**Background**
Metal pressing and packing shops want a floor-mounted, four-axis palletizing robot arm that feeds presses and stacks small parts on pallets. It is sold through dealers, whose fitters install and repair it on site. A controller cabinet with the motor drives already exists and stands apart.

**Goals**
- Carry 8 kg, gripper included, at 1,500 mm from the turning axis to the tool's axis.
- Keep the tool face looking straight down everywhere; the tool turns about the vertical.
- Reach floor level 1,200 mm out, 900 mm height 1,000 mm out, and 400 mm height only 550 mm out.
- Swing through 290° at 150°/s or more; move each arm at 130°/s or more; turn the tool at 280°/s or more.
- Let a fitter change a motor or a cable, and restore all zero positions, with hand tools.

**Constraints**
- 300 arms a year.
- Floor area within 550 × 400 mm, between presses; mass at most 170 kg.
- 220 V, 3.2 kW; protection IP40, in oily dust.
- Customers' grippers fit a face with six M6 threads on a 100 mm circle, a 25 H7 bore 8 mm deep, and a 6 H7 dowel hole on the same circle, 15° from a thread.
- No axis may drop its load when power fails.
- If the main swing or an arm overruns at full speed with full load, mechanical stops must halt it (ISO 10218-1). Small parts may be renewed afterwards; the structure should survive.

The maker has milling, turning, grinding, sheet work, welding and assembly, and regular suppliers of castings, forgings, mouldings, extrusions, heat treatment, coatings, electronics and standard drive parts.

**Design reasoning**

**What the reach asks of the shoulder**

I start from the 1,500 mm. The shoulder sits 146 mm ahead of the turning axis and 418 mm up, the lower arm is 620 mm, the forearm 635 mm, and the tool axis lies 120 mm beyond the wrist pivot. With the lower arm at its forward limit, 5° above level, that gives 146 + 620 cos 5° + 635 + 120 = 1,519 mm.

The tool has to look down everywhere. One way is a fifth drive at the wrist. A unit like the one that turns the tool weighs about 6.4 kg, and at 1.255 m from the shoulder that is 79 N m more. The other way is two parallelograms. A rear rod ties a fixed horn on the turret to a triangle on the elbow, and an upper rod ties the triangle to the wrist. Triangle and rods weigh about 5 kg, much of it no farther out than the elbow, and no control fault can tilt the tool. I take the rods.

They also help the shoulder. The wrist only translates, so its 120 mm offset loads the rods and not the drives. Load and wrist, 19 kg together, ask 19 × 9.81 × 1.255 = 234 N m of the shoulder. With the arms I estimate 412 N m. That is the whole rated torque of an RV-40E cycloidal reducer; of its 1,029 N m peak, 617 N m are left for acceleration. The next size up would be heavier and wider, so I accept gentle ramps at full stretch.

**Driving the elbow**

The elbow motor could sit at the shoulder and work through a push rod. But the brief's near and far points open the elbow from 28° to 159°. A parallel crank centred on that range keeps only cos 65° = 0.42 of its lever at the ends, so play at the tool more than doubles there, and a third rod needs room beside the arm. I put the drive in the elbow instead. Its 8 kg at 620 mm cost the shoulder 49 N m. The elbow carries about 140 N m against the 167 of an RV-20E, and can open from 20° to 190°.

All four joints are built alike: the reducer's case and the motor on one link, its output disc screwed to the other, and the reducer's own bearings as the joint. Ratios of 81, 105, 105 and 81 give 175, 165, 155 and 330°/s at 2,360 to 4,460 motor rev/min. The 7.2 N m shoulder motor gives 756 N m before losses, so the reducer sets the rating. The brakes hold 10 × 105 = 1,050 N m at the shoulder and 3.2 × 105 = 336 N m at the elbow, both more than twice the gravity load.

**Rods that must not go over centre**

The rear cranks are 250 mm long at 153° from forward, the front ones 195 mm at 56°. The rear rod's lever is shortest with the lower arm fully back: 250 sin 23° = 98 mm. The upper rod's is shortest with the forearm straight down: 195 sin 34° = 109 mm. In normal work the rods carry only a few hundred newtons. What sizes them is a blow on the wrist's stops, which I estimate at 9 kN. A 20 × 3 mm tube, 635 mm between eyes, buckles at π² × 210,000 × 5,968 / 635² = 31 kN.

**Stopping a runaway**

Polyurethane blocks stop the arms. The shoulder's forward block is 60 × 34 × 38 mm, 74 cm³ without its screw hole, and at about 5 J/cm³ it takes some 370 J; I expect 350 J from the stretched arm with its fall. Two more blocks at the wrist stop the forearm at 17° above and 92° below level, 39° and 32° short of the upper rod's dead centres.

The turret meets a soft 20 mm steel pin in a polyurethane sleeve. The sleeve takes a slow overrun; at full speed the pin bends over by 20 mm at about 14 kN, which absorbs 280 J, all that I expect, and it is renewed. Neither block nor pin has a real margin, and a motor still driving isn't counted, so both must be recalculated and enlarged to suit.

**A small foot with the cables inside**

A turret motor beside the drum would widen the foot. I sink it into a well on the axis, under a hood that comes off. The middle is then full, so the cables run round it in a rotary energy chain, between a spun steel guide of 100 mm radius and the drum. The height between base floor and turret roof leaves a 75 mm bend radius, 7.5 times the thickest cable. A service loop in the drum lets the connector plate be wired 150 mm out from its seat.

From the turret the harness passes the horn's cable box, climbs in a braided sleeve to the triangle, and drops to the forearm. The two tool-motor cables cross the wrist in a free bow.

**Materials and processes at 300 a year**

At this volume patterns pay and dies don't, so the large pieces are sand castings with 1.1 to 1.5° of draft on most walls and about 3 mm of stock on milled faces. The base is grey iron, since its weight does no harm. The turret is ductile iron, because its lug and shoulder take the blows. The castings above it are A356, heat treated; iron is 2.7 times as dense, and the shoulder has nothing to spare. The lower arm has a cored box on each side of its slot, against twist.

The wrist and rod pins are turned from 42CrMo4, and the tool flange from 7075. Covers and plates are laser-cut steel. Reducers, motors, bearings, rod ends and buffers are bought.

**Building and mending it**

The stop pin, chain and guide go into the base first. The turret is lowered on with its drive already in, and six M14 screws are driven from underneath. Shoulder drive and horn follow, then lower arm, forearm, wrist, triangle and rods. The rods have right- and left-hand threads, so turning them levels the flange. The connector plate closes last.

Each axis has a pair of reamed holes for a setting pin. The 8 mm pins of shoulder and elbow also hold the arm while a motor is out.

**Check against the brief**

- 8 kg at 1,500 mm: reach met, 1,519 mm. Static torque is right at the shoulder's rating, so duty at full stretch is to be worked out and tested.
- Tool face down: met by the linkage through the whole range.
- Working points: met. The tool reaches the floor 1,410 mm out and 1,070 mm height at 1,000 mm out; the near point needs 28° at the elbow, and 20° is allowed.
- Swing: met, 330°.
- Speeds: to be tested. The gearing allows 175, 165, 155 and 330°/s, but even the brief's speeds take the turret, shoulder and tool motors past their rated speeds. The shoulder needs 130 × 105 / 6 = 2,275 rev/min, and 1,500 W at 7.2 N m is 1,990. Before release their torque curves must show enough pull there, or faster motors go in.
- Service with hand tools: provided for; to be tried by a fitter.
- Gripper face: met in size, with six M6 threads and a 6 mm hole on a 100 mm circle, the hole 15° from a thread, and a 25 mm bore 8 mm deep. The H7 fits must still go on the drawing.
- Floor area: met by the base, about 458 × 355 mm. Above it the shoulder motor and its cables sweep a radius of about 325 mm, which the presses must leave free.
- Mass: estimated at 150 kg; to be weighed.
- 220 V: met by all four motors. 3.2 kW: to be tested, since the motors add up to 4.15 kW and must not all work at full rating together. The controller must still be set to cap the whole draw from the mains, drive losses and brakes included, at 3.2 kW, which may slow moves of several axes at once.
- IP40: to be tested. A lip on the drum stands behind the 2 mm gap under the turret. Oily dust: missed, since the chain's inserts and the harness grommet are EPDM, which swells in oil; they must become NBR.
- Power failure: met on brake torque; the turret's and tool's axes are vertical.
- Stops: missed in one case. If the shoulder runs away with the elbow held, the blow falls on the wrist's blocks, and horn, triangle and wrist casting would be overloaded and must be checked or renewed. An elbow runaway already brings them close to yield. Before release the wrist's blocks must be enlarged and all three castings strengthened until they survive either blow, and the shoulder's has still to be worked out, for the rods too; weight that this adds at triangle and wrist must be saved elsewhere on the arm, since the shoulder is at its rating. The shoulder's forward block and the turret's pin have no margin for a motor still driving and must be enlarged too. The energies are estimates, so every stop is still to be tested. The model still has the small wrist blocks and the unstrengthened horn; the triangle's full back and the wrist's thickened cheek are drawn, but not shown to be enough.

One more weakness is sideways softness: I estimate 1.5 mm at the tool for 100 N. That suits stacking, not precise insertion. Press feeding stays open: the buyer must say how closely parts have to lie, and the forearm's open section may need closing.

design.py (build123d, millimetres) builds the pieces and their assembly, and ends with product, the parts list, where each made piece names the folder of its shop programs. Its other words: bodies: what moves as one, the first standing still; joins: how the copies of a body hold; joints: a tree, each at 0 in the pose drawn; loops: pins that close a linkage; couples: gears, screws, belts and cables; cables: drawn only; order: each copy with the way it comes from, and how far; show: about six seconds of the product at work; stands: false if it is held, hung or bolted down; mounted: what a wall, door or bench holds; yearly: how many are made in a year; spec: the ratings, loads, sizes and flows of such a product; drives: what moves each axis; tools: tool points with their payload; unit: two parts of one bought reducer or screw. Part 1 of 5:

FILE: design.py
"""Four-axis palletizing arm: reach 1,520 mm, payload 8 kg."""

import functools
import math
from collections import namedtuple

from build123d import *


# The arm's castings lie in their own XY plane, which is the plane that the arm moves in.
# Their Z is the distance from the arm's middle plane toward the side that carries the rods.

# ---------------------------------------------------------------- linkage
SHOULDER = (146, 418)
ARM_LENGTH, ARM_ANGLE = 620, 93
FOREARM_LENGTH, FOREARM_ANGLE = 635, -1
REAR_CRANK, FRONT_CRANK = (250, 153), (195, 56)  # length, angle
WRIST_OFFSET, FLANGE_DROP = 120, 120
ROD_PLANE = 122
J1_LIMIT, J4_LIMIT = 165, 360
J2_BACK, J2_FORWARD = 40, 85  # from upright
J3_SHUT, J3_OPEN = 20, 190  # between the two arms
FOREARM_UP, FOREARM_DOWN = 15, 90  # from level: what the levelling rods allow, whatever the lower arm does
OVERRUN, SHUT_OVERRUN = 2, 1  # degrees from each of these limits to its buffer; J3 shuts on its buffer sooner

# ---------------------------------------------------------------- foundry and shop
DRAFT, STOCK = 1.5, 3
EDGE_BREAK = 0.3  # the milled edges that a hand or a cable meets are broken so much, and drawn square
LEAD, SLIP, EASY = 0.6, 0.04, 0.15  # lead-in chamfer; what a spigot is under its bore if it centres, and if it only guides
PITCH = {3: 0.5, 4: 0.7, 5: 0.8, 6: 1, 8: 1.25, 10: 1.5, 12: 1.75, 14: 2, 16: 1.5, 20: 1.5, 25: 1.5}
CLEARANCE = {3: 3.4, 4: 4.5, 5: 5.5, 6: 6.6, 8: 9, 10: 11, 14: 15.5}
HEAD = {3: 5.5, 4: 7, 5: 8.5, 6: 10, 8: 13, 10: 16, 14: 21}
SOCKET = {3: 2.5, 4: 3, 5: 4, 6: 5, 8: 6, 10: 8, 14: 12}
COUNTERBORE = {4: 7.5, 5: 10, 6: 11, 8: 14, 10: 17.5}
DRILL_POINT = 140

# ---------------------------------------------------------------- bought drives
# A reducer's lengths run from its carrier's face toward the motor. floor and motor_face belong to the housing that takes it.
Reducer = namedtuple("Reducer", "flange_d body_d spigot_d carrier_d case_from flange_from flange_to case_to length case_pcd case_screw "
                                "carrier_screw carrier_depth carrier_spots stem_d hub_d seal_d face_ring pilot floor motor_face")
RV40E = Reducer(190, 160, 160, 135, 7, 31, 55, 74, 76, 175, 8, 14, 23, ((30, 40), (0, 43)), 26, 35, 50, 50, 5, 77, 99)
RV20E = Reducer(145, 122, 124, 105, 6, 27, 49, 63, 65, 134, 6, 10, 18, ((20.5, 29.5), (0, 32)), 21, 30, 42, 36, 4, 66, 82)
Motor = namedtuple("Motor", "frame corner_d spigot_d spigot pcd screw flange shaft_d shaft key end_screw rotor_d stator brake encoder_d encoder port_radius brake_d socket_angles",
                   defaults=(0, (90, 90)))
MOTOR130 = Motor(130, 165, 110, 5, 145, 8, 12, 22, 50, 6, 6, 72, 105, 45, 76, 33, 73)
MOTOR130_SHORT = MOTOR130._replace(brake=30, encoder_d=60, encoder=28, brake_d=96, socket_angles=(150, 120))  # with a flat round brake
MOTOR80 = Motor(80, 104, 70, 3, 90, 6, 10, 19, 35, 6, 6, 44, 88, 36, 62, 30, 52)
MOTOR60 = Motor(60, 80, 50, 3, 70, 5, 7, 14, 30, 5, 5, 34, 72, 32, 54, 26, 44)
J1_RATIO, J2_RATIO, J3_RATIO, J4_RATIO = 81, 105, 105, 81  # at full speed the motors turn 2,360, 2,890, 2,710 and 4,460 a minute
SEAL_WIDTH, SEAL_GRIP, O_CORD, O_GROOVE = 7, 0.2, 2.5, (3.3, 2)  # groove: width, depth
GREASE_PLUG, PORT_ANGLES, J1_PORT_ANGLES = 8, (0, 180), (78.75, 168.75)  # J1's lie between two case screws, on the open side of the well
Plug = namedtuple("Plug", "thread socket nut_d nut body_d rise outlet")
POWER_PLUG, SMALL_PLUG = Plug(23, 22, 28, 24, 24, 52, 38), Plug(15, 9, 19, 12, 16, 21, 28)
PLUG_GRIP = 7
BEARING_BORE, BEARING_D, BEARING_WIDTH = 25, 47, 15  # ISO 355 tapered roller bearing 32005
SEAL_LAND, CUP_SHOULDER, CUP_GRIP, SHIM = 32, 41, 0.05, 0.5
EYE_BORE, EYE_D, EYE_WIDTH, BALL_D, BALL_WIDTH, EYE_REACH, EYE_THREAD = 20, 50, 18, 35, 25, 77, 33  # ISO 12240-4 series K rod end

# ---------------------------------------------------------------- stops and zeros
# J2 and J3: a lug on the lower arm's back has a polyurethane block on each flank, which meets a flat abutment of the other link; J2's forward block waits on the turret instead.
# lead: the lug's angle from the arm's middle line; lug: from there to its flank; then the blocks' sizes, and their screw. Squeezed to half, a block takes 5 to 6 J a cm3.
Stop = namedtuple("Stop", "radius lead lug length width height screw")
J2_STOP, J3_STOP = Stop(110, -22, 7, 44, 27, 25, 5), Stop(81, 113, 7, 28, 15, 25, 4)  # 180 J and 50 J
# J2's forward block lies on the turret, under the hub. It takes 370 J or more; the arm, stretched out at full speed and load, brings 350 J with its fall
J2_FORWARD_STOP = Stop(114, J2_STOP.lead, 28, 60, 34, 38, 6)
# The block that J3 shuts on is short and wide, to stop the forearm before its tip reaches the shoulder
J3_SHUT_STOP = Stop(97.5, J3_STOP.lead, 25, 24, 48, 27, J3_STOP.screw)
BLOCK_GRIP, BLOCK_SCREW = 10, 8  # a block's screw stands BLOCK_SCREW from its backed end
# The wrist pivot's two blocks stop the forearm before the upper rod comes near its dead centres. Each takes 160 J; J3 at full speed and load brings 70 J with its drive still on.
Block = namedtuple("Block", "length width height screw")
UP_BLOCK, DOWN_BLOCK = Block(27, 21, 57, 4), Block(32, 34, 32, 5)
BLOCK_CORNER, BLOCK_PLAY = 6.2, 0.3  # they lie in milled seats
# Each axis has a pair of reamed holes, one in each of its links, which take a setting pin at its zero. The pins of J2 and J3 also hold the arm while a motor is out.
ZERO_PIN, LOCK_PIN = 6, 8


def polar(radius, angle, about=(0, 0)):
    return about[0] + radius * math.cos(math.radians(angle)), about[1] + radius * math.sin(math.radians(angle))


def ring(pcd, count, start=0, about=(0, 0)):
    """Spots evenly spaced on a circle."""
    return [polar(pcd / 2, start + 360 * k / count, about) for k in range(count)]


def corners(x, y, about=(0, 0)):
    return [(about[0] + i * x, about[1] + j * y) for i, j in ((1, 1), (-1, 1), (-1, -1), (1, -1))]


def carrier_spots(reducer, about=(0, 0)):
    """The two groups of three screws in a reducer's carrier."""
    outer, middle = reducer.carrier_spots
    return corners(*outer, about) + [(about[0], about[1] + side * middle[1]) for side in (1, -1)]


def case_spots(reducer, about=(0, 0)):
    return ring(reducer.case_pcd, 16, 0, about)


def motor_spots(motor, about=(0, 0)):
    return ring(motor.pcd, 4, 45, about)


def port_spots(motor, angles=PORT_ANGLES, about=(0, 0)):
    return [polar(motor.port_radius, angle, about) for angle in angles]


ELBOW = polar(ARM_LENGTH, ARM_ANGLE, SHOULDER)
WRIST = polar(FOREARM_LENGTH, FOREARM_ANGLE, ELBOW)
REAR_PIN, FRONT_PIN = polar(*REAR_CRANK), polar(*FRONT_CRANK)
HORN_PIN = polar(*REAR_CRANK, SHOULDER)


# ---------------------------------------------------------------- ways to draw
def belt_path(circles):
    """A closed outline laid anticlockwise round circles (x, y, radius, bow). bow is the radius of the run to the next circle: hollow if positive,
    bulging if negative, straight if left off. A negative radius is an inside corner. Gives (start, end, centre, radius) of each line and arc;
    an arc's radius is positive if it turns left."""
    runs = []
    for (x0, y0, r0, *bow), (x1, y1, r1, *_) in zip(circles, [*circles[1:], circles[0]]):
        a, b = complex(x0, y0), complex(x1, y1)
        span, along = abs(b - a), (b - a) / abs(b - a)
        if bow and bow[0]:
            bow = bow[0]
            forward = ((bow + r0) ** 2 - (bow + r1) ** 2 + span ** 2) / (2 * span)
            centre = a + along * complex(forward, -math.copysign(math.sqrt((bow + r0) ** 2 - forward ** 2), bow))
            runs.append((a + (centre - a) * r0 / (bow + r0), b + (centre - b) * r1 / (bow + r1), centre, -bow))
        else:
            out = along * complex((r0 - r1) / span, -math.sqrt(1 - ((r0 - r1) / span) ** 2))
            runs.append((a + out * r0, b + out * r1, None, 0))
    path = []
    for (x, y, r, *_), before, run in zip(circles, [runs[-1], *runs], runs):
        path += [(before[1], run[0], complex(x, y), r), run]
    return path


def belt(circles):
    with BuildSketch() as sketch:
        with BuildLine():
            for start, end, centre, radius in belt_path(circles):
                if centre is None:
                    Line((start.real, start.imag), (end.real, end.imag))
                else:
                    middle = centre - 1j * radius * (end - start) / abs(end - start)
                    ThreePointArc(*[(p.real, p.imag) for p in (start, middle, end)])
        make_face()
    return sketch.sketch


def inset(circles, by):
    return [(x, y, r - by, *[bow + by if bow else 0 for bow in rest]) for x, y, r, *rest in circles]


def flipped(circles):
    """The same outline on the other side of the X axis."""
    bows = [c[3] if len(c) > 3 else 0 for c in circles]
    return [(circles[k][0], -circles[k][1], circles[k][2], bows[k - 1]) for k in reversed(range(len(circles)))]


def oblong(x0, y0, x1, y1, radius):
    return [(x, y, radius) for x, y in corners((x1 - x0) / 2 - radius, (y1 - y0) / 2 - radius, ((x0 + x1) / 2, (y0 + y1) / 2))]


def swung(circles, angle, about=(0, 0)):
    """An outline, or spots, turned by an angle and set at about."""
    return [(*polar(y, angle + 90, polar(x, angle, about)), *rest) for x, y, *rest in circles]


def disc(radius, at=(0, 0)):
    with BuildSketch() as sketch:
        with Locations(at):
            Circle(radius)
    return sketch.sketch


def field(circles, rim, corner, bosses):
    """The sunk field inside a rim. It runs round the inner side of the first bosses circles, with rounded corners."""
    sunk, runs, out = inset(circles, rim), belt_path(circles)[1::2], []
    for k, (x, y, radius, *_) in enumerate(circles[:bosses]):
        boss, reach = complex(x, y), radius + 0.5 + corner
        for run, neighbour, bow in ((runs[k - 1], circles[k - 1], radius + 0.5), (runs[k], circles[(k + 1) % len(circles)], sunk[k][3])):
            span = abs(run[2] - boss)
            forward = (reach ** 2 - (rim + corner - run[3]) ** 2 + span ** 2) / (2 * span)
            both = [boss + (run[2] - boss) / span * complex(forward, side * math.sqrt(reach ** 2 - forward ** 2)) for side in (1, -1)]
            centre = min(both, key=lambda p: abs(p - complex(*neighbour[:2])))
            out.append((centre.real, centre.imag, corner, bow))
    return out + sunk[bosses:]


def drafted(sketch, root, tip, edge=0, draft=DRAFT):
    """A prism that narrows from the level root to the level tip, where its edge is rounded: a boss or, taken away, a pocket."""
    with BuildPart() as prism:
        face = sketch.face()
        extrude(face if face.normal_at().Z > 0 else -face, amount=abs(tip - root), taper=draft)
        if edge:
            fillet(prism.faces().filter_by(Plane.XY).sort_by(Axis.Z)[-1].edges(), edge)
        if tip < root:
            mirror(about=Plane.XY, mode=Mode.REPLACE)
    return prism.part.moved(Pos(0, 0, root))


def slab(sketch, back, parting, front, edge=0, draft=DRAFT):
    """A plate with draft both ways from its parting."""
    return [drafted(sketch, parting, level, edge, draft) for level in (back, front)]


def window(sketch, back, parting, front):
    """The two halves of a cast opening, narrowest at the parting."""
    reach = max(parting - back, front - parting)
    return [drafted(sketch, parting + side * reach, parting) for side in (-1, 1)]


def turned(points, axis=Axis.Z, rounded=()):
    """A solid of revolution from (radius, height) points; rounded lists (point, radius) of its blended corners."""
    with BuildPart() as solid:
        with BuildSketch(Plane.XZ if axis == Axis.Z else Plane.XY) as section:
            Polygon(*points, align=None)
            for point, radius in rounded:
                fillet(min(section.vertices(), key=lambda v: math.dist((v.X, v.Y), point)), radius)
        revolve(axis=axis)
    return solid.part


def rims(part, level):
    """The edges of the pockets and windows in the flat faces at a level."""
    return [edge for face in part.faces().filter_by(Plane.XY) if abs(face.center().Z - level) < 0.01 for wire in face.inner_wires() for edge in wire.edges()]


# ---------------------------------------------------------------- machined features
# Each starts in a face that looks along way, at level; its spots are the other two coordinates. over: how much stock above that face goes with it.
Bore = namedtuple("Bore", "way level spots d depth lead over inner", defaults=(0, 0, 0))
Hole = namedtuple("Hole", "way level spots d depth blind", defaults=(False,))
Tapped = namedtuple("Tapped", "way level spots d depth through", defaults=(False,))
Pocket = namedtuple("Pocket", "way level outline depth over", defaults=(0,))
WAYS = {"+X": (1, 0, 0), "-X": (-1, 0, 0), "+Y": (0, 1, 0), "-Y": (0, -1, 0), "+Z": (0, 0, 1), "-Z": (0, 0, -1)}


def point(way, level, spot):
    k = "XYZ".index(way[1])
    return Vector(*spot[:k], level, *spot[k:])


def places(way, level, spots):
    return [Location(Plane(point(way, level, spot), (0, 1, 0) if way[1] == "X" else (1, 0, 0), WAYS[way])) for spot in spots]


def facing(way, level, spots, d, inner=0, over=STOCK + 2):
    return Bore(way, level, spots, d, 0, 0, over, inner)


def drilled_depth(hole):
    """How deep the tap drill's full diameter goes."""
    return hole.depth + (0 if hole.through else 2 * PITCH[hole.d])


def cutter(feature):
    """What a round feature takes away, with its face at z = 0."""
    r, depth = feature.d / 2, feature.depth
    tip = lambda radius: radius / math.tan(math.radians(DRILL_POINT / 2))
    if isinstance(feature, Bore):
        lead, inner = feature.lead, feature.inner / 2
        mouth = [(r, -lead), (r + lead, 0), (inner, 0)] if lead else [(r, feature.over), (inner, feature.over)]
        return turned([(inner, -depth), (r, -depth), *mouth])
    if isinstance(feature, Hole):
        return turned([(0, -depth - tip(r) * feature.blind), (r, -depth), (r, 0), (0, 0)])
    if feature.through:
        return turned([(0, -depth), (r, -depth), (r, 0), (0, 0)])
    core, drilled = r - PITCH[feature.d] / 2, drilled_depth(feature)
    return turned([(0, -drilled - tip(core)), (core, -drilled), (core, -depth), (r, -depth), (r, 0), (0, 0)])


def machine(*features):
    """Cuts the features of one set-up from the piece that is being built."""
    tools = []
    for feature in features:
        if isinstance(feature, Pocket):
            plane = {"X": Plane.YZ.offset(feature.level), "Y": Plane.XZ.offset(-feature.level), "Z": Plane.XY.offset(feature.level)}[feature.way[1]]
            out = Vector(WAYS[feature.way])
            floor = (plane * belt(feature.outline)).moved(Pos(out * -feature.depth))
            tools.append(extrude(floor, amount=feature.depth + feature.over, dir=out, mode=Mode.PRIVATE))
        else:
            tool = cutter(feature)
            tools += [tool.moved(place) for place in places(feature.way, feature.level, feature.spots)]
    add(tools, mode=Mode.SUBTRACT)


DriveSeat = namedtuple("DriveSeat", "case_face case_bore gear_way case_taps motor_face motor_pilot seal_seat motor_taps ports")


def drive_seat(reducer, motor, way, carrier_level, centre, thread):
    """The seats of a reducer's case and of its motor, on the two sides of one wall. way: where the motor lies, seen from the carrier's face."""
    back = {"+": "-", "-": "+"}[way[0]] + way[1]
    level = lambda length: carrier_level + (length if way[0] == "+" else -length)
    wall, pilot = reducer.motor_face - reducer.floor, motor.spigot + 1
    return DriveSeat(
        facing(back, level(reducer.flange_to), [centre], reducer.flange_d + 2, reducer.spigot_d - 10),
        Bore(back, level(reducer.flange_to), [centre], reducer.spigot_d, reducer.floor - reducer.flange_to, LEAD),
        Bore(way, level(reducer.motor_face - pilot - SEAL_WIDTH), [centre], reducer.hub_d + 5, wall - pilot - SEAL_WIDTH),
        Tapped(back, level(reducer.flange_to), case_spots(reducer, centre), reducer.case_screw, thread),
        facing(way, level(reducer.motor_face), [centre], max(motor.corner_d + 4, 2 * motor.port_radius + 14)),
        Bore(way, level(reducer.motor_face), [centre], motor.spigot_d, pilot, LEAD),
        Bore(way, level(reducer.motor_face - pilot), [centre], reducer.seal_d, SEAL_WIDTH, LEAD),
        Tapped(way, level(reducer.motor_face), motor_spots(motor, centre), motor.screw, 15 if motor.screw == 8 else 11.5),
        Tapped(way, level(reducer.motor_face), port_spots(motor, about=centre), GREASE_PLUG, wall, True))


def block_angle(stop, side):
    """From the middle of a stop's lug to the middle of its block on one side."""
    return side * (stop.lug + math.degrees(math.atan(stop.length / 2 / stop.radius)))


def block_screws(stop, centre, sides=(1, -1)):
    return [swung([(stop.radius, side * (BLOCK_SCREW - stop.length / 2))], stop.lead + block_angle(stop, side), centre)[0] for side in sides]


def stop_lug(back, forward, centre, outer, bows=(0, 0)):
    """The wedge between a joint's two blocks. outer: the radius that it reaches at each. bows: of its outer and its inner edge."""
    corner = lambda stop, side, x, bow=0: swung([(x, -side * (stop.length / 2 + 2), 3, bow)], stop.lead + block_angle(stop, side), centre)[0]
    inner = lambda stop: stop.radius - stop.width / 2 + 2
    return [corner(forward, -1, inner(forward)), corner(forward, -1, outer[1] - 3, bows[0]), corner(back, 1, outer[0] - 3), corner(back, 1, inner(back), bows[1])]


def abutments(stop, centre, ends, inner, depth):
    """The outlines of the buttresses that a stop's blocks meet, with the lug at the angles ends."""
    outline = [(inner + 3, stop.length / 2 + 3, 3), (stop.radius + stop.width / 2 - 2, stop.length / 2 + 3, 3), (inner + 3, stop.length / 2 + depth - 3, 3)]
    return [swung(outline if side > 0 else flipped(outline), end + block_angle(stop, side), centre) for end, side in zip(ends, (-1, 1))]


def stop_sweep(stop, centre, ends, front):
    """The room that a stop's lug and blocks pass through, up to the backs of its abutments' faces."""
    first, last = [end + 2 * block_angle(stop, side) for end, side in zip(ends, (-1, 1))]
    with BuildPart() as room:
        with BuildSketch():
            add(disc(stop.radius + stop.width / 2 + 4, centre))
            Polygon(centre, *[polar(2 * stop.radius, first + (last - first) * k / 4, centre) for k in range(5)], align=None, mode=Mode.INTERSECT)
        extrude(amount=front + 1, dir=(0, 0, 1))
    return room.part


# ================================================================ base (Z up)
DRUM_RADIUS, DRUM_BORE, DRUM_FOOT, DRUM_TOP, BASE_PARTING = 157, 144, 18, 138, 22
BASE_FLOOR, J1_CARRIER, J1_BOSS, J1_HEAD_SEAT = 32, 34, 78, 16
LIP_RADIUS, LIP_TOP = 150, 142  # the drum's lip stands up inside the turret's skirt and keeps dust out of the gap
FOOT_REACH, FOOT_FLAT, FOOT_HEIGHT, GUSSET_HEIGHT, GUSSET = 170, 115, 26, 62, 9
ANCHOR, ANCHOR_D, FOOT_DOWEL, FOOT_DOWEL_D = 132, 18, 157, 10
BOX_END, BOX_HALF, BOX_BOTTOM, BOX_TOP, BOX_WALL = -287, 75, 4, 112, 10
BOX_MIDDLE = (BOX_BOTTOM + BOX_TOP) / 2
PLATE_RECESS, PLATE_HALF, PLATE_SCREWS, LEDGE_HALF, LEDGE = 20, (65, 44), (59, 38), (55, 35), 14
J1_STOP, J1_STOP_SEAT, J1_STOP_BOSS, STOP_PIN_D, STOP_SOCKET = (-181, 0), 114, 24, 20, 34
STOP_BOSS_BOTTOM = J1_STOP_SEAT - STOP_SOCKET - 10
J1_ZERO_RADIUS, J1_ZERO_ANGLE = 173, 90  # the hole in the turret's lug stands over the one in the drum's rib
SUMP_D, GALLERY_D, GALLERY_LEVEL, DRAIN_PLUG = 40, 10.2, 24, 12  # they lead the reducer's old grease out at the drum's front
CHAIN_TRACK, CHAIN_END_ANGLE, CHAIN_END_WALL, CHAIN_SCREW_SEAT = 120, 163, 6, 6  # the harness's energy chain
CHAIN_END_SCREWS = [(-11, -8), (-11, 8)]
CHAIN_SCREWS = swung(CHAIN_END_SCREWS, CHAIN_END_ANGLE, polar(CHAIN_TRACK, CHAIN_END_ANGLE))
GUIDE_RADIUS, GUIDE_SEAT, GUIDE_SPIGOT, GUIDE_SCREWS = 100, 33, 150, ring(170, 4, 45)  # the ring that keeps the chain off the turning reducer
SHELF_RADIUS, POST_ANGLES, POST_SEAT = 113, (252, 285), 37  # the shelf for the chain's upper run stands where neither its bend nor the leads' loop comes
SHELF_POSTS = [polar(SHELF_RADIUS, angle) for angle in POST_ANGLES]
TUNNEL_MOUTH = (-60, 42)  # its two sides; the near one lets the leads' service loop out

BASE_SOLES = facing("-Z", 0, corners(ANCHOR, ANCHOR), 130)
BASE_HEAD_SEAT = facing("-Z", J1_HEAD_SEAT, [(0, 0)], 128)
BASE_ANCHORS = Hole("-Z", 0, corners(ANCHOR, ANCHOR), ANCHOR_D, FOOT_HEIGHT)
BASE_DOWELS = Hole("-Z", 0, corners(FOOT_DOWEL, FOOT_DOWEL), FOOT_DOWEL_D, FOOT_HEIGHT)
BASE_CARRIER_HOLES = Hole("-Z", J1_HEAD_SEAT, carrier_spots(RV40E), CLEARANCE[14], J1_CARRIER - J1_HEAD_SEAT + STOCK)
BASE_CHAIN_SEATS = Bore("-Z", DRUM_FOOT, CHAIN_SCREWS, COUNTERBORE[5], BASE_FLOOR - CHAIN_SCREW_SEAT - DRUM_FOOT, over=1)
BASE_CHAIN_HOLES = Hole("-Z", BASE_FLOOR - CHAIN_SCREW_SEAT, CHAIN_SCREWS, CLEARANCE[5], CHAIN_SCREW_SEAT)
BASE_RIM = facing("+Z", LIP_TOP, [(0, 0)], 2 * DRUM_RADIUS + 26, 2 * DRUM_BORE - 28)
BASE_RIM_STEP = Bore("+Z", LIP_TOP, [(0, 0)], 2 * LIP_RADIUS + 40, LIP_TOP - DRUM_TOP, inner=2 * LIP_RADIUS)
BASE_ZERO_FACE = facing("+Z", DRUM_TOP, [polar(J1_ZERO_RADIUS, J1_ZERO_ANGLE)], 32)
BASE_ZERO_HOLE = Hole("+Z", DRUM_TOP, BASE_ZERO_FACE.spots, ZERO_PIN, 14, True)
BASE_SUMP = Bore("+Z", J1_CARRIER, [(0, 0)], SUMP_D, J1_CARRIER - GALLERY_LEVEL + 2)
BASE_GALLERY = Hole("+X", DRUM_RADIUS + 1, [(0, GALLERY_LEVEL)], GALLERY_D, DRUM_RADIUS + 3 - SUMP_D / 2, True)
BASE_DRAIN_TAP = Tapped("+X", DRUM_RADIUS + 1, BASE_GALLERY.spots, DRAIN_PLUG, 18)
BASE_BOSS_FACE = facing("+Z", J1_CARRIER + RV40E.pilot, [(0, 0)], 2 * J1_BOSS + 6, RV40E.carrier_d - 12)
BASE_PILOT = Bore("+Z", J1_CARRIER + RV40E.pilot, [(0, 0)], RV40E.carrier_d, RV40E.pilot, LEAD)
BASE_GUIDE_SEAT = Bore("+Z", BASE_BOSS_FACE.level, [(0, 0)], 2 * GUIDE_RADIUS + 4, BASE_BOSS_FACE.level - GUIDE_SEAT, over=1, inner=GUIDE_SPIGOT)
BASE_GUIDE_TAPS = Tapped("+Z", GUIDE_SEAT, GUIDE_SCREWS, 5, 9.5)
BASE_POST_SEATS = facing("+Z", POST_SEAT, SHELF_POSTS, 22)
BASE_POST_TAPS = Tapped("+Z", POST_SEAT, SHELF_POSTS, 6, 12)
BASE_ANCHOR_SEATS = facing("+Z", FOOT_HEIGHT - 2, corners(ANCHOR, ANCHOR), 36, over=3)
BASE_STOP_SEAT = facing("+Z", J1_STOP_SEAT, [J1_STOP], 2 * J1_STOP_BOSS - 2)
BASE_STOP_SOCKET = Hole("+Z", J1_STOP_SEAT, [J1_STOP], STOP_PIN_D, STOP_SOCKET + 1, True)
BASE_RECESS = Pocket("-X", BOX_END, oblong(-PLATE_HALF[0] - 1, BOX_MIDDLE - PLATE_HALF[1] - 1, PLATE_HALF[0] + 1, BOX_MIDDLE + PLATE_HALF[1] + 1, 7), PLATE_RECESS, 1)
BASE_PLATE_TAPS = Tapped("-X", BOX_END + PLATE_RECESS, corners(*PLATE_SCREWS, (0, BOX_MIDDLE)), 4, 9)


def base_foot():
    """One foot with its two gussets, pointing along X."""
    half, root = (FOOT_REACH - FOOT_FLAT) / math.sqrt(2), DRUM_BORE + 2
    shoulder, tip = (FOOT_REACH + FOOT_FLAT) / math.sqrt(2), FOOT_REACH * math.sqrt(2)
    with BuildPart() as foot:
        add(slab(belt([(root - 2, -half + 4, 4), (shoulder - 2, -half + 4, 4), (tip - 5, 0, 4), (shoulder - 2, half - 4, 4), (root - 2, half - 4, 4)]),
                 -STOCK, BASE_PARTING, FOOT_HEIGHT, 2))
        for side in (1, -1):
            with BuildPart() as gusset:
                middle = side * (half - 1 - GUSSET / 2)
                add(drafted(belt(oblong(root - 4, middle - GUSSET / 2, shoulder - 2, middle + GUSSET / 2, 3)), BASE_PARTING, GUSSET_HEIGHT + 8))
                split(bisect_by=Plane((shoulder - 4, 0, FOOT_HEIGHT), z_dir=(GUSSET_HEIGHT - FOOT_HEIGHT, 0, shoulder - 4 - DRUM_RADIUS + 6)), keep=Keep.BOTTOM)
    return foot.part


@functools.cache
def base_outside():
    with BuildPart() as base:
        # drum, connector box, the boss of the J1 stop, and the ribs for the zero hole and the grease gallery
        add(drafted(disc(DRUM_RADIUS), BASE_PARTING, LIP_TOP + STOCK, 2, 1.2))
        add(turned([(0, DRUM_FOOT), (DRUM_RADIUS - 30, DRUM_FOOT), (DRUM_RADIUS, BASE_PARTING), (0, BASE_PARTING)]))
        add(slab(belt(oblong(BOX_END, -BOX_HALF, -DRUM_BORE + 22, BOX_HALF, 6)), BOX_BOTTOM, BASE_PARTING, BOX_TOP, 3, 1.2))
        add(drafted(disc(J1_STOP_BOSS - 3, J1_STOP), BOX_TOP - 2, J1_STOP_SEAT + STOCK, 2))
        add(drafted(belt([(*polar(radius, J1_ZERO_ANGLE), 11) for radius in (DRUM_BORE, J1_ZERO_RADIUS)]), BASE_PARTING, DRUM_TOP + STOCK, 2, 1.2))
        add(slab(belt(oblong(40, -12, DRUM_RADIUS + 1, 12, 3)), J1_HEAD_SEAT - 2, BASE_PARTING, BASE_FLOOR + 3, 2))
        with PolarLocations(0, 4, 45):
            add(base_foot())
        # the open top, with the boss that takes the J1 carrier, the step round it for the chain's guide, and the bosses for the shelf's posts
        add(drafted(disc(DRUM_BORE + 1.5), LIP_TOP + STOCK + 1, BASE_FLOOR, 4, 1.2), mode=Mode.SUBTRACT)
        step, top = GUIDE_SEAT + STOCK, J1_CARRIER + RV40E.pilot + STOCK
        section = [(GUIDE_RADIUS + 0.5, BASE_FLOOR - 1), (GUIDE_RADIUS, step), (J1_BOSS + 1, step), (J1_BOSS, top)]
        add(turned([(0, BASE_FLOOR - 1), *section, (0, top)], rounded=[(corner, 2) for corner in section[1:]]))
        add([drafted(disc(9, spot), BASE_FLOOR - 1, POST_SEAT + STOCK, 2, 8) for spot in SHELF_POSTS])
        add(drafted(disc(RV40E.carrier_d / 2 - STOCK), J1_CARRIER + RV40E.pilot + STOCK + 1, J1_CARRIER + STOCK, 2), mode=Mode.SUBTRACT)
        add(drafted(disc(62), DRUM_FOOT + 1, J1_HEAD_SEAT - STOCK, 2, 8))
    return base.part


@functools.cache
def base_core():
    """The tunnel from the connector plate into the drum, with a print at each end. The socket of the J1 stop hangs into it."""
    ledge = BOX_END + PLATE_RECESS
    section = lambda half_y, half_z, radius: Plane.YZ * belt(oblong(-half_y, BOX_MIDDLE - half_z, half_y, BOX_MIDDLE + half_z, radius))
    with BuildPart() as core:
        for sketch, start, end in ((section(PLATE_HALF[0] - 2, PLATE_HALF[1] - 2, 7), BOX_END - 40, ledge - STOCK),
                                   (section(*LEDGE_HALF, 8), ledge - STOCK, ledge + LEDGE),
                                   (section(BOX_HALF - BOX_WALL - 1, (BOX_TOP - BOX_BOTTOM) / 2 - BOX_WALL, 8), ledge + LEDGE, -DRUM_RADIUS - 4)):
            extrude(Pos(start, 0, 0) * sketch, amount=end - start, dir=(1, 0, 0))
        add(drafted(belt(oblong(-DRUM_RADIUS - 12, TUNNEL_MOUTH[0], -DRUM_BORE + 28, TUNNEL_MOUTH[1], 6)), BASE_FLOOR, BOX_TOP - BOX_WALL - 12, 5))
        add(drafted(belt(oblong(J1_STOP[0] - J1_STOP_BOSS, -J1_STOP_BOSS, 4 - DRUM_BORE, J1_STOP_BOSS, 12)), BOX_TOP, STOP_BOSS_BOTTOM, 4), mode=Mode.SUBTRACT)
    return core.part


def make_base():
    with BuildPart() as base:
        add(base_outside())
        add(base_core(), mode=Mode.SUBTRACT)
        machine(BASE_SOLES, BASE_HEAD_SEAT, BASE_ANCHORS, BASE_DOWELS, BASE_CARRIER_HOLES, BASE_CHAIN_SEATS, BASE_CHAIN_HOLES)
        machine(BASE_RIM, BASE_RIM_STEP, BASE_ZERO_FACE, BASE_ZERO_HOLE, BASE_BOSS_FACE, BASE_PILOT, BASE_SUMP, BASE_ANCHOR_SEATS, BASE_STOP_SEAT, BASE_STOP_SOCKET)
        machine(BASE_GUIDE_SEAT, BASE_GUIDE_TAPS, BASE_POST_SEATS, BASE_POST_TAPS)
        machine(BASE_RECESS, BASE_PLATE_TAPS)
        machine(BASE_GALLERY, BASE_DRAIN_TAP)
    return base.part


# ================================================================ turret (origin on the J1 axis at the floor)
DISC_RADIUS, DISC_BOTTOM, DISC_TOP = 157, 140, 171
DOME_RADIUS, DOME_TOP, DOME_BORE, ROOF = 148, 230, 141, 222
SKIRT_BORE, SKIRT_TAPER = 147, (163, 168)  # the disc's skirt is cored out, to freeze with the dome's wall; the heights between which it tapers into this
WELL_RADIUS, WELL_BORE, WELL_RING_TOP, WELL_SQUARE, WELL_PILOT = 100, 89, 160, 70, 4
J1_MOTOR_FACE = J1_CARRIER + RV40E.motor_face
WELL_FOOT = J1_MOTOR_FACE - WELL_PILOT - STOCK
HOOD = [(96, 180, 8), (96, 250, 8), (45, 280, 8), (-45, 280, 8), (-96, 250, 8), (-96, 180, 8)]
HOOD_ROOM = [(88, 238, 6), (37, 272, 6), (-44, 272, 6), (-79, 252, 6), (-84, 238, 6)]
HOOD_OPENING, HOOD_SEAM, HOOD_END_WALL, HOOD_SCREWS = oblong(-112, 238, 70, 296, 4), 72, 14, [(55, 253), (-73, 253)]  # the J1 motor lifts out through it
PAD, PAD_WALL, PAD_SKIN, PAD_WALL_FOOT = 132, 16, 6, 188  # below its screws the wall is a skin, which passes the chain's shelf
REAR_BOX, REAR_BOX_HALF, REAR_BOX_WALL = (-230, 165, -118, 240), 90, 8  # rear, bottom, front, top
LID_SCREWS = corners(46, 81, ((REAR_BOX[0] + REAR_BOX[2]) / 2, 0))
BOARD_CENTRE, BOARD_SIZE, BOARD_SCREWS, BOARD_SEAT, BOARD = (-191, 0), (56, 124), (22, 56), 196, 1.6
LUG_REACH, LUG_HALF, LUG_BOTTOM, LUG_TOP, LUG_BLEND = 187, 22, 146, 178, 12
BROW, BROW_HALF = 149.5, 50  # the flat front of the dome, under the upright
J2_CARRIER, HOUSING_RADIUS, HOUSING_BACK, SHROUD_FRONT, UPRIGHT_FRONT = 33, 108, -92, 20, 14
UPRIGHT = [(229, 371, 10), (82, 360, 10), (78, 214, 6), (100, 196, 6), (134, 204, 12)]
BUTTRESS, BUTTRESS_DEPTH = [(228, 371, 10), (86, 360, 10), (98, 214, 6), (128, 206, 10)], -56
BUTTRESS_POCKET = [(109, 238, 6), (137, 238, 6), (154, 268, 6), (150, 297, 6), (109, 303, 6)]
RIB_X, RIB = 109, 12
ENTRY, ENTRY_SIZE, ENTRY_CUT_OUT, ENTRY_SCREW = (-174, 215), (98, 40, 15), (34, 15), 43  # the cable entry in the rear box's far wall, which the plugs pass
ENTRY_CABLES = [(24, 6), (8, 6), (-8, 10), (-24, 10)]  # place and diameter: J1 encoder, J2 encoder, J2 power, J1 power
DOME_CLIP, DOME_CLIP_SEAT = (0, 196), -151
CABLE_WINDOW = oblong(-84, 184, -38, 215, 10)
HORN_SCREWS, HORN_DOWELS = [(-72, 242), (-20, 198), (84, 198), (34, 262)], [(-34, 262), (40, 198)]
DOWEL_SHANK, DOWEL_HEAD = 10, 8
J2_ENDS = (90 - J2_FORWARD - OVERRUN + J2_STOP.lead, 90 + J2_BACK + OVERRUN + J2_STOP.lead)  # where the arm's lug stands as each block touches
J2_ZERO_RADIUS, ZERO_EAR, ABUTMENT_FRONT = 119, 18, 27
J2_ZERO = polar(J2_ZERO_RADIUS, ARM_ANGLE + J2_STOP.lead, SHOULDER)
J2_BLOCK_ANGLE, J2_BLOCK_SEAT, J2_BLOCK_BACKING = J2_ENDS[0] + block_angle(J2_FORWARD_STOP, -1), -10, 26  # the forward block; the lug runs down at its seat's level
J2_LUG_RADIUS, J2_LUG_SWEEP = 131, (-42, 126)


def beside_j2_block(inner, back, outer, front, radius):
    """An oblong about the middle of J2's forward block: X away from the shoulder, Y toward the face that the lug strikes."""
    return swung(oblong(J2_FORWARD_STOP.radius + inner, back, J2_FORWARD_STOP.radius + outer, front, radius), J2_BLOCK_ANGLE, SHOULDER)


J2_BLOCK_HALF = (J2_FORWARD_STOP.width / 2, J2_FORWARD_STOP.length / 2)
J2_BLOCK_SCREW = swung([(J2_FORWARD_STOP.radius, BLOCK_SCREW - J2_BLOCK_HALF[1])], J2_BLOCK_ANGLE, SHOULDER)

J2_SEAT = drive_seat(RV40E, MOTOR130, "-Z", J2_CARRIER, SHOULDER, 18)
J1_CASE_SPOTS = [spot for k, spot in enumerate(case_spots(RV40E)) if k % 4 != 2]
TURRET_SOLE = facing("-Y", DISC_BOTTOM, [(0, 0)], 2 * DISC_RADIUS + 4, 2 * DOME_BORE - 4, 8)
TURRET_SKIRT = Bore("-Y", DISC_BOTTOM, [(0, 0)], 2 * LIP_RADIUS + 3, LIP_TOP + 2 - DISC_BOTTOM, inner=2 * LIP_RADIUS - 37)
TURRET_WELL_FACE = facing("-Y", J1_MOTOR_FACE - WELL_PILOT, [(0, 0)], 2 * WELL_RADIUS + 4, 2 * WELL_SQUARE - 4)
TURRET_WELL_PILOT = Bore("-Y", J1_MOTOR_FACE - WELL_PILOT, [(0, 0)], RV40E.flange_d, WELL_PILOT, LEAD, inner=2 * WELL_SQUARE - 4)
TURRET_WELL_TAPS = Tapped("-Y", J1_MOTOR_FACE, J1_CASE_SPOTS, 8, 15)
TURRET_LID_FACE = Pocket("+Y", REAR_BOX[3], oblong(REAR_BOX[0] - 2, -REAR_BOX_HALF - 2, REAR_BOX[2] + 2, REAR_BOX_HALF + 2, 2), 0, 6)
TURRET_LID_TAPS = Tapped("+Y", REAR_BOX[3], LID_SCREWS, 4, 10)
TURRET_BOARD_TAPS = Tapped("+Y", BOARD_SEAT, corners(*BOARD_SCREWS, BOARD_CENTRE), 3, 8)
TURRET_CHAIN_SEATS = facing("+Y", ROOF + CHAIN_SCREW_SEAT, [(x, -y) for x, y in CHAIN_SCREWS], COUNTERBORE[5], over=4)
TURRET_CHAIN_HOLES = Hole("+Y", TURRET_CHAIN_SEATS.level, TURRET_CHAIN_SEATS.spots, CLEARANCE[5], CHAIN_SCREW_SEAT)
ENTRY_PAD, ENTRY_OPENING = [oblong(ENTRY[0] - x, ENTRY[1] - y, ENTRY[0] + x, ENTRY[1] + y, 7) for x, y in ((ENTRY_SIZE[0] / 2 + 1, ENTRY_SIZE[1] / 2 + 1), ENTRY_CUT_OUT)]
TURRET_ENTRY_FACE = Pocket("-Z", -REAR_BOX_HALF - 1, inset(ENTRY_PAD, -1), 0, STOCK + 1)
TURRET_ENTRY = Pocket("-Z", TURRET_ENTRY_FACE.level, ENTRY_OPENING, REAR_BOX_WALL + 2)
TURRET_ENTRY_TAPS = Tapped("-Z", TURRET_ENTRY_FACE.level, ring(2 * ENTRY_SCREW, 2, 0, ENTRY), 5, 10)
TURRET_CLIP_SEAT = facing("-Z", DOME_CLIP_SEAT, [DOME_CLIP], 20)
TURRET_CLIP_TAP = Tapped("-Z", DOME_CLIP_SEAT, [DOME_CLIP], 5, -DOME_CLIP_SEAT - DOME_BORE + 0.1, True)
TURRET_ZERO_HOLE = Hole("+Z", J2_BLOCK_SEAT, [J2_ZERO], LOCK_PIN, ZERO_EAR)
TURRET_BLOCK_SEAT = Pocket("+Z", ABUTMENT_FRONT, beside_j2_block(-J2_BLOCK_HALF[0] - 11, -J2_BLOCK_HALF[1], J2_BLOCK_HALF[0] + 11, J2_BLOCK_HALF[1] + 16, 10.5), ABUTMENT_FRONT - J2_BLOCK_SEAT, 1)
TURRET_BLOCK_TAP = Tapped("+Z", J2_BLOCK_SEAT, J2_BLOCK_SCREW, J2_FORWARD_STOP.screw, 12)
TURRET_HOOD_SEATS = facing("-Z", HOOD_SEAM, HOOD_SCREWS, 16)
TURRET_HOOD_TAPS = Tapped("-Z", HOOD_SEAM, HOOD_SCREWS, 6, HOOD_END_WALL + 2)
TURRET_LUG_HOLE = Hole("-Y", LUG_BOTTOM, [(J1_ZERO_RADIUS, 0)], ZERO_PIN, LUG_TOP - LUG_BOTTOM)
PAD_OUTLINE = oblong(-118, DISC_TOP + 1, 118, 300, 4)
TURRET_PAD = Pocket("+Z", PAD, PAD_OUTLINE, 0, STOCK + 1)
TURRET_PAD_TAPS = Tapped("+Z", PAD, HORN_SCREWS, 10, 27, True)
TURRET_PAD_DOWELS = Hole("+Z", PAD, HORN_DOWELS, DOWEL_SHANK, 11, True)


def shroud(centre, outer, inner, front):
    """The wall round a reducer's flange."""
    with BuildSketch() as sketch:
        add(disc(outer, centre))
        add(disc(inner, centre), mode=Mode.SUBTRACT)
    return drafted(sketch.sketch, 0, front, 2)


def upright(circles, bottom, top):
    """A prism along Y from an outline in X and Z."""
    with BuildPart() as prism:
        extrude(Plane.XZ.offset(-bottom) * belt(circles), amount=top - bottom, dir=(0, 1, 0))
    return prism.part


def stop_lug_j1():
    """It blends into the disc at its flanks and into the dome above."""
    root, side = DOME_BORE + 3, LUG_HALF + LUG_BLEND
    blend = math.sqrt((DISC_RADIUS + LUG_BLEND) ** 2 - side ** 2)
    flank = [(root, side + 2, 1), (blend, side, 0.5 - LUG_BLEND), (LUG_REACH - 3, LUG_HALF - 2.5, 3)]
    with BuildPart() as lug:
        add(slab(belt([(root + 2, LUG_BOTTOM + 4, 4), (LUG_REACH - 4, LUG_BOTTOM + 4, 4), (LUG_REACH - 4, LUG_TOP - 4, 4), (BROW - 1 + LUG_BLEND, LUG_TOP + LUG_BLEND, -LUG_BLEND),
                       (root + 1, LUG_TOP + LUG_BLEND + 4, 3)]), -side - 4, 0, side + 4))
        add(upright([*[(x, -z, r) for x, z, r in flank], *reversed(flank)], LUG_BOTTOM - 1, DOME_TOP), mode=Mode.INTERSECT)
    return lug.part


def sloping_rib(x, root, reach, foot, top, crest):
    """An upright rib that stands on the dome at the height foot, out to reach, and slopes up to crest at the height top."""
    with BuildPart() as rib:
        add(drafted(belt(oblong(x - RIB / 2 - 1, foot - 14, x + RIB / 2 + 1, top, 4)), root, reach, draft=1.1))
        way = math.copysign(1, reach)
        split(bisect_by=Plane((x, foot, reach), z_dir=(0, abs(reach - crest), way * (top - foot))), keep=Keep.BOTTOM)
    return rib.part


@functools.cache
def turret_outside():
    with BuildPart() as turret:
        # disc and dome; their flat faces have draft both ways from the middle plane
        ridge, bottom, top = 3.3, DISC_BOTTOM - STOCK, DOME_TOP - 2
        with BuildSketch(Plane.YZ):
            Polygon((bottom - ridge, 0), (bottom, -160), (top, -160), (top + ridge, 0), (top, 160), (bottom, 160), align=None)
        extrude(amount=160, both=True)
        add(turned([(0, bottom - 5), (DISC_RADIUS, bottom - 5), (DISC_RADIUS, DISC_TOP - 1), (DOME_RADIUS, DISC_TOP + 1), (DOME_RADIUS, top + ridge + 0.2), (0, top + ridge + 0.2)], Axis.Y,
                   [((DOME_RADIUS, DOME_TOP), 14), ((DISC_RADIUS, DISC_TOP), 3), ((DOME_RADIUS, DISC_TOP), 3)]), mode=Mode.INTERSECT)
        add(drafted(belt(inset(PAD_OUTLINE, -2)), DISC_RADIUS + 1, PAD + STOCK, draft=3), mode=Mode.SUBTRACT)
        # rear box with the pad for its cable entry, brow, stop lug, the boss for a clip, and the arch beside the J1 motor, whose end is the pad for the horn
        add(slab(belt(oblong(*REAR_BOX[:3], REAR_BOX[3] + STOCK + 1, 5)), -REAR_BOX_HALF, 0, REAR_BOX_HALF, 2.5, 1.1))
        add(drafted(belt(ENTRY_PAD), -REAR_BOX_HALF + 1, TURRET_ENTRY_FACE.level - STOCK, 1))
        add(slab(belt(oblong(DOME_RADIUS - 20, DISC_TOP - 4, BROW, DOME_TOP - 3, 8)), -BROW_HALF, 0, BROW_HALF, 2, 1.1))
        add(stop_lug_j1())
        add(drafted(disc(8, DOME_CLIP), -DOME_BORE, DOME_CLIP_SEAT - STOCK, 1))
        add(drafted(belt(inset(HOOD, -1.5)), 0, PAD + STOCK, 2, 1.1))
        # shoulder housing on its upright, with the seat and the backing of J2's forward block, the abutment for its other block, and the ear for the zero pin
        add(drafted(belt(UPRIGHT), 0, UPRIGHT_FRONT, 3))
        add(drafted(disc(HOUSING_RADIUS - 1.5, SHOULDER), UPRIGHT_FRONT + 1, 0, draft=0.01), mode=Mode.SUBTRACT)
        add(drafted(belt(BUTTRESS), 0, BUTTRESS_DEPTH, 3))
        add(drafted(belt(BUTTRESS_POCKET), BUTTRESS_DEPTH - 1, -2, 3), mode=Mode.SUBTRACT)
        add(drafted(disc(HOUSING_RADIUS, SHOULDER), 0, HOUSING_BACK, 3))
        add(shroud(SHOULDER, HOUSING_RADIUS, RV40E.flange_d / 2 + 2.5, SHROUD_FRONT))
        add(stop_sweep(J2_STOP, SHOULDER, J2_ENDS, SHROUD_FRONT), mode=Mode.SUBTRACT)
        half, end = J2_BLOCK_HALF
        add(drafted(belt(beside_j2_block(-half, -end, half, end, 6)), 0, J2_BLOCK_SEAT - 14, 2, 1.1))
        add(drafted(belt(beside_j2_block(-half, -end - J2_BLOCK_BACKING, half + 1, STOCK - end, 3)), 0, ABUTMENT_FRONT, 2, 1.1))
        add(slab(belt(abutments(J2_STOP, SHOULDER, J2_ENDS, RV40E.flange_d / 2 + 2.5, 24)[1]), -ABUTMENT_FRONT, 0, ABUTMENT_FRONT, 2, 1.1))
        add(drafted(belt([(*J2_ZERO, 10), (*polar(HOUSING_RADIUS - 12, ARM_ANGLE + J2_STOP.lead, SHOULDER), 16)]), 0, J2_BLOCK_SEAT - ZERO_EAR, 2))
        add(sloping_rib(RIB_X, 2, 78, DOME_TOP - 2, 308, UPRIGHT_FRONT))
        add(sloping_rib(WELL_BORE + 8, -2, -100, DOME_TOP - 2, 330, HOUSING_BACK + 12))
        add(drafted(disc(HOUSING_RADIUS - 12, SHOULDER), HOUSING_BACK - 1, J2_SEAT.motor_face.level - STOCK, 5), mode=Mode.SUBTRACT)
        # the foot of the J1 motor's well
        add(turned([(0, WELL_FOOT - 1), (WELL_RADIUS + 1, WELL_FOOT - 1), (WELL_RADIUS + 1, DISC_BOTTOM), (0, DISC_BOTTOM)], Axis.Y))
    return turret.part

@functools.cache
def turret_core():
    """The ring-shaped room for the harness, the J1 motor's well, the inside of the arch and of the rear box, and their prints."""
    rear, bottom, front, top = REAR_BOX
    inner = REAR_BOX_HALF - REAR_BOX_WALL
    with BuildPart() as core:
        add(turned([(0, 90), (DOME_BORE, 90), (DOME_BORE, ROOF), (WELL_RADIUS, ROOF), (WELL_RADIUS, WELL_FOOT), (0, WELL_FOOT)], Axis.Y,
                   [((DOME_BORE, ROOF), 4), ((WELL_RADIUS, ROOF), 3)]))
        # the inside of the skirt, which stays thick behind the stop lug
        with BuildPart():
            add(turned([(0, 82), (SKIRT_BORE, 88), (SKIRT_BORE, SKIRT_TAPER[0]), (DOME_BORE, SKIRT_TAPER[1]), (WELL_RADIUS + 4, SKIRT_TAPER[1]), (WELL_RADIUS + 4, 100), (0, 100)], Axis.Y))
            with Locations((DOME_BORE, LUG_BOTTOM, 0)):
                Box(LUG_HALF, LUG_TOP - LUG_BOTTOM, 2 * (LUG_HALF + LUG_BLEND), align=(Align.CENTER, Align.MIN, Align.CENTER), mode=Mode.SUBTRACT)
        add(turned([(0, WELL_RING_TOP - 4), (WELL_BORE - 6, WELL_RING_TOP - 4), (WELL_BORE, WELL_RING_TOP + 4), (WELL_BORE, 246), (0, 250)], Axis.Y))
        with BuildSketch(Plane.XZ.offset(-WELL_FOOT + 1)):
            Rectangle(2 * WELL_SQUARE, 2 * WELL_SQUARE)
            Circle(MOTOR130.corner_d / 2 + 2, mode=Mode.INTERSECT)
            with Locations(*[(x, -y) for x, y in port_spots(MOTOR130, J1_PORT_ANGLES)]):
                Circle(9)
        extrude(amount=-(WELL_RING_TOP + 4 - WELL_FOOT))
        # wall behind the horn's pad
        for foot, wall in ((DISC_TOP - 8, PAD_SKIN), (PAD_WALL_FOOT, PAD_WALL)):
            with Locations((0, foot, PAD - wall)):
                Box(2 * DOME_BORE, ROOF + 8 - foot, 40, align=(Align.CENTER, Align.MIN, Align.MIN), mode=Mode.SUBTRACT)
        # the inside of the arch, the opening for the motor hood, and the wall with two bosses that this is screwed to
        add(slab(belt(HOOD_ROOM), -24, 0, PAD - PAD_WALL, 4, 1.1))
        add(slab(belt(HOOD_OPENING), -6, 0, HOOD_SEAM + 2, draft=1.1))
        with Locations((0, HOOD_SCREWS[0][1] - 9, HOOD_SEAM + 2)):
            Box(2 * WELL_RADIUS, 50, HOOD_END_WALL - 2, align=(Align.CENTER, Align.MIN, Align.MIN), mode=Mode.SUBTRACT)
        add([drafted(disc(7, spot), HOOD_SEAM + 3, HOOD_SEAM - STOCK) for spot in HOOD_SCREWS], mode=Mode.SUBTRACT)
        add(drafted(belt(inset(CABLE_WINDOW, -1)), WELL_BORE - 2, PAD + 26, draft=1.1))
        # rear box, with posts for the board and bosses for the lid's screws
        with BuildPart():
            add(slab(belt(oblong(rear + REAR_BOX_WALL, bottom + REAR_BOX_WALL, front - REAR_BOX_WALL, top + 32, 6)), -inner, 0, inner, 4, 1.1))
            add(slab(belt(oblong(front - 20, bottom + REAR_BOX_WALL + 2, -WELL_RADIUS - 4, ROOF - 1, 6)), -inner + 14, 0, inner - 14, 4, 1.1))
            with Locations(*places("+Y", bottom, LID_SCREWS)):
                Cylinder(8, top + STOCK - bottom, align=(Align.CENTER, Align.CENTER, Align.MIN), mode=Mode.SUBTRACT)
            with Locations(*places("+Y", bottom, TURRET_BOARD_TAPS.spots)):
                Cone(7.5, 4.5, BOARD_SEAT - bottom, align=(Align.CENTER, Align.CENTER, Align.MIN), mode=Mode.SUBTRACT)
    return core.part


@functools.cache
def shoulder_core():
    """The room for the J2 reducer's flange and spigot, and the sector that the arm's lug runs in."""
    flange, spigot = RV40E.flange_d / 2 + 2, RV40E.spigot_d / 2 - STOCK
    seat, floor = J2_SEAT.case_face.level + STOCK, J2_CARRIER - RV40E.floor + STOCK
    first, last = J2_LUG_SWEEP
    sector = [(*polar(J2_LUG_RADIUS - 1, first), 8, -J2_LUG_RADIUS - 7), (*polar(J2_LUG_RADIUS - 1, last), 8), (0, 0, 10)]
    with BuildPart() as core:
        add(turned([(0, floor), (spigot - 0.6, floor), (spigot, seat), (flange - 0.5, seat), (flange, 0), (flange - 1.2, 45), (0, 45)], rounded=[((spigot, floor), 2), ((flange, seat), 3)]))
        add(slab(belt(sector), J2_BLOCK_SEAT, 0, 8, 2))
    return core.part.moved(Pos(*SHOULDER))


def make_turret():
    with BuildPart() as turret:
        add(turret_outside())
        add([turret_core(), shoulder_core()], mode=Mode.SUBTRACT)
        machine(TURRET_SOLE, TURRET_SKIRT, TURRET_WELL_FACE, TURRET_WELL_PILOT, TURRET_WELL_TAPS, TURRET_LUG_HOLE)
        machine(*J2_SEAT, TURRET_ZERO_HOLE, TURRET_BLOCK_SEAT, TURRET_BLOCK_TAP, TURRET_HOOD_SEATS, TURRET_HOOD_TAPS)
        machine(TURRET_ENTRY_FACE, TURRET_ENTRY, TURRET_ENTRY_TAPS, TURRET_CLIP_SEAT, TURRET_CLIP_TAP)
        machine(TURRET_PAD, TURRET_PAD_TAPS, TURRET_PAD_DOWELS)
        machine(TURRET_LID_FACE, TURRET_LID_TAPS, TURRET_BOARD_TAPS, TURRET_CHAIN_SEATS, TURRET_CHAIN_HOLES)
    return turret.part


# ================================================================ motor hood (origin as the turret's): the roof over the J1 motor, with the fin that sweeps up to the shoulder
HOOD_ROOF = [(64, 249, 4), (64, 275, 4), *inset(HOOD[2:5], -1.5)]
HOOD_FIN = [(-42, 278, 6), (64, 272, 4.5), (64, 339, 4.5, 110), (40, 375, 4.5, 135)]
HOOD_LIP = 8
HOOD_CROWN, HOOD_CROWN_FRONT = [(-42, 274, 6), (60, 274, 5), (27, 293, 11), (-27, 293, 11)], 42  # the step in the roof, over the J1 encoder
HOOD_CROWN_ROOM = [(-30, 256, 6), (72, 256, 6), (28, 293, 6), (-27, 293, 6)]

HOOD_END = Pocket("+Z", HOOD_SEAM, inset(HOOD_OPENING, -2), 0, STOCK + 1)
HOOD_HOLES = Hole("+Z", HOOD_SEAM, HOOD_SCREWS, CLEARANCE[6], HOOD_LIP + STOCK + 1)
HOOD_HEAD_SEATS = facing("-Z", HOOD_SEAM - HOOD_LIP, HOOD_SCREWS, 12)


@functools.cache
def motor_hood_outside():
    with BuildPart() as hood:
        add(drafted(belt(HOOD_ROOF), 0, HOOD_SEAM + STOCK, draft=1.1))
        add(drafted(belt(HOOD_CROWN), 0, HOOD_CROWN_FRONT, 3, 1.1))
        add(drafted(belt(HOOD_FIN), 0, UPRIGHT_FRONT, 3))
    return hood.part


@functools.cache
def motor_hood_core():
    with BuildPart() as core:
        add(slab(belt(HOOD_ROOM), -24, 0, HOOD_SEAM - HOOD_LIP - 2, 3, 1.1))
        add(slab(belt(HOOD_CROWN_ROOM), -24, 0, HOOD_CROWN_FRONT - 6, 3, 1.1))
    return core.part


def make_motor_hood():
    with BuildPart() as hood:
        add(motor_hood_outside())
        add(motor_hood_core(), mode=Mode.SUBTRACT)
        machine(HOOD_END, HOOD_HOLES, HOOD_HEAD_SEATS)
    return hood.part


# ================================================================ horn and triangle: plates with a rim, and bosses for the rod pins
PLATE_BACK, PLATE_PARTING, PLATE_FRONT, WEB, RIM = 144, 156, 168, 10, 8
PIN_BOSS, PIN_BOSS_FRONT, PIN_DISH, PIN_DISH_FLOOR, PIN_HEAD_SEAT = 31, 174, 26, 170, 163.5
PIN_FLANGE_D, PIN_FLANGE, PIN_PILOT, PIN_PCD = 46, 10, 4, 34
PinSeat = namedtuple("PinSeat", "face pilot counterbores holes")


def pin_seat(*centres):
    screws = [spot for centre in centres for spot in ring(PIN_PCD, 3, 90, centre)]
    return PinSeat(facing("-Z", PLATE_BACK - 1, centres, 2 * PIN_BOSS), Bore("-Z", PLATE_BACK - 1, centres, PIN_FLANGE_D, PIN_PILOT + 1, LEAD),
                   Bore("+Z", PIN_DISH_FLOOR, screws, COUNTERBORE[6], PIN_DISH_FLOOR - PIN_HEAD_SEAT), Hole("+Z", PIN_HEAD_SEAT, screws, CLEARANCE[6], PIN_HEAD_SEAT - PLATE_BACK + 4))


def ribbed_plate(outline, bosses, windows, pins, sides=(1, -1)):
    """bosses: how many of the outline's first circles stand full height. sides: the faces that have a sunk field."""
    with BuildPart() as plate:
        add(slab(belt(outline), PLATE_BACK, PLATE_PARTING, PLATE_FRONT, 2.5))
        sunk = belt(field(outline, RIM, 5, bosses))
        add([drafted(sunk, PLATE_PARTING + side * 13, PLATE_PARTING + side * WEB / 2, 3) for side in sides], mode=Mode.SUBTRACT)
        fillet(rims(plate.part, PLATE_FRONT) + rims(plate.part, PLATE_BACK), 2)
        for sketch in windows:
            add(window(sketch, PLATE_BACK, PLATE_PARTING, PLATE_FRONT), mode=Mode.SUBTRACT)
        for centre in pins:
            add(drafted(disc(PIN_BOSS - 0.8, centre), PLATE_PARTING + 2, PIN_BOSS_FRONT, 1.5))
            add(drafted(disc(PIN_DISH, centre), PIN_BOSS_FRONT + 1, PIN_DISH_FLOOR, 2, 10), mode=Mode.SUBTRACT)
            add(drafted(disc(PIN_BOSS - 3, centre), PLATE_BACK + 1, PLATE_BACK - 1 - STOCK, 1))
    return plate.part


HORN_OUTLINE = [(*HORN_PIN, PIN_BOSS, -640), (-111, 270, 14), (-4, 270, 14), (-4, 298, 14, 330)]
HORN_WINDOWS = ([(-90, 483, 5, -300), (-101, 427, 5), (-77, 434, 5), (-79, 484, 5)], [(-103, 383, 5, -400), (-101, 312, 5), (-48, 339, 5), (-69, 390, 5)])
COVER_OUTLINE = [(110, 179, 5), (110, 256, 5), (49, 292, 5), (-49, 292, 5), (-110, 256, 5), (-110, 179, 5)]
CABLE_BOX_FRONT, CABLE_BOX_BACK, COVER = 192, 10, 3
CABLE_BOX_ROOM = [(97, 192, 6), (97, 249, 6), (45, 279, 6), (-45, 279, 6), (-97, 249, 6), (-97, 192, 6)]
COVER_SCREWS = [(side * x, y) for side in (1, -1) for x, y in ((108, 181), (108, 254), (47, 290))]
COVER_POSTS = [(0, 195), (0, 258)]
SLEEVE_D, SLEEVE_MOUTH, SLEEVE_RISE, SLEEVE_PLANE = 38, (78, 271), 24, 171
GROMMET_AT, GROMMET_SIZE, GROMMET_FLOOR, THROAT = -19, (18, 34), 150, 26  # along the mouth, behind it; the grommet sits in a wider place of the throat

HORN_PIN_SEAT = pin_seat(HORN_PIN)
HORN_SOLE = Pocket("-Z", PAD, inset(COVER_OUTLINE, -2), 0, STOCK + 1)
HORN_DOWEL_HOLES = Hole("-Z", PAD, HORN_DOWELS, DOWEL_HEAD, CABLE_BOX_BACK + 3)
HORN_SCREW_HOLES = Hole("-Z", PAD, HORN_SCREWS, CLEARANCE[10], CABLE_BOX_BACK + 3)
HORN_COVER_FACE = Pocket("+Z", CABLE_BOX_FRONT, inset(COVER_OUTLINE, -2), 0, STOCK + 1)
HORN_SCREW_SEATS = facing("+Z", PAD + CABLE_BOX_BACK, HORN_SCREWS, 20, over=3)
HORN_COVER_TAPS = Tapped("+Z", CABLE_BOX_FRONT, COVER_SCREWS, 4, 11)
HORN_POST_TAPS = Tapped("+Z", CABLE_BOX_FRONT, COVER_POSTS, 5, 12)


@functools.cache
def horn_outside():
    with BuildPart() as horn:
        add(ribbed_plate(HORN_OUTLINE, 1, [belt(w) for w in HORN_WINDOWS], [HORN_PIN]))
        back, front = slab(belt(inset(COVER_OUTLINE, -0.5)), PAD - STOCK, PLATE_PARTING, CABLE_BOX_FRONT + STOCK, 2)
        add(back + front)
        fillet(horn.edges(Select.NEW), 2)
    return horn.part
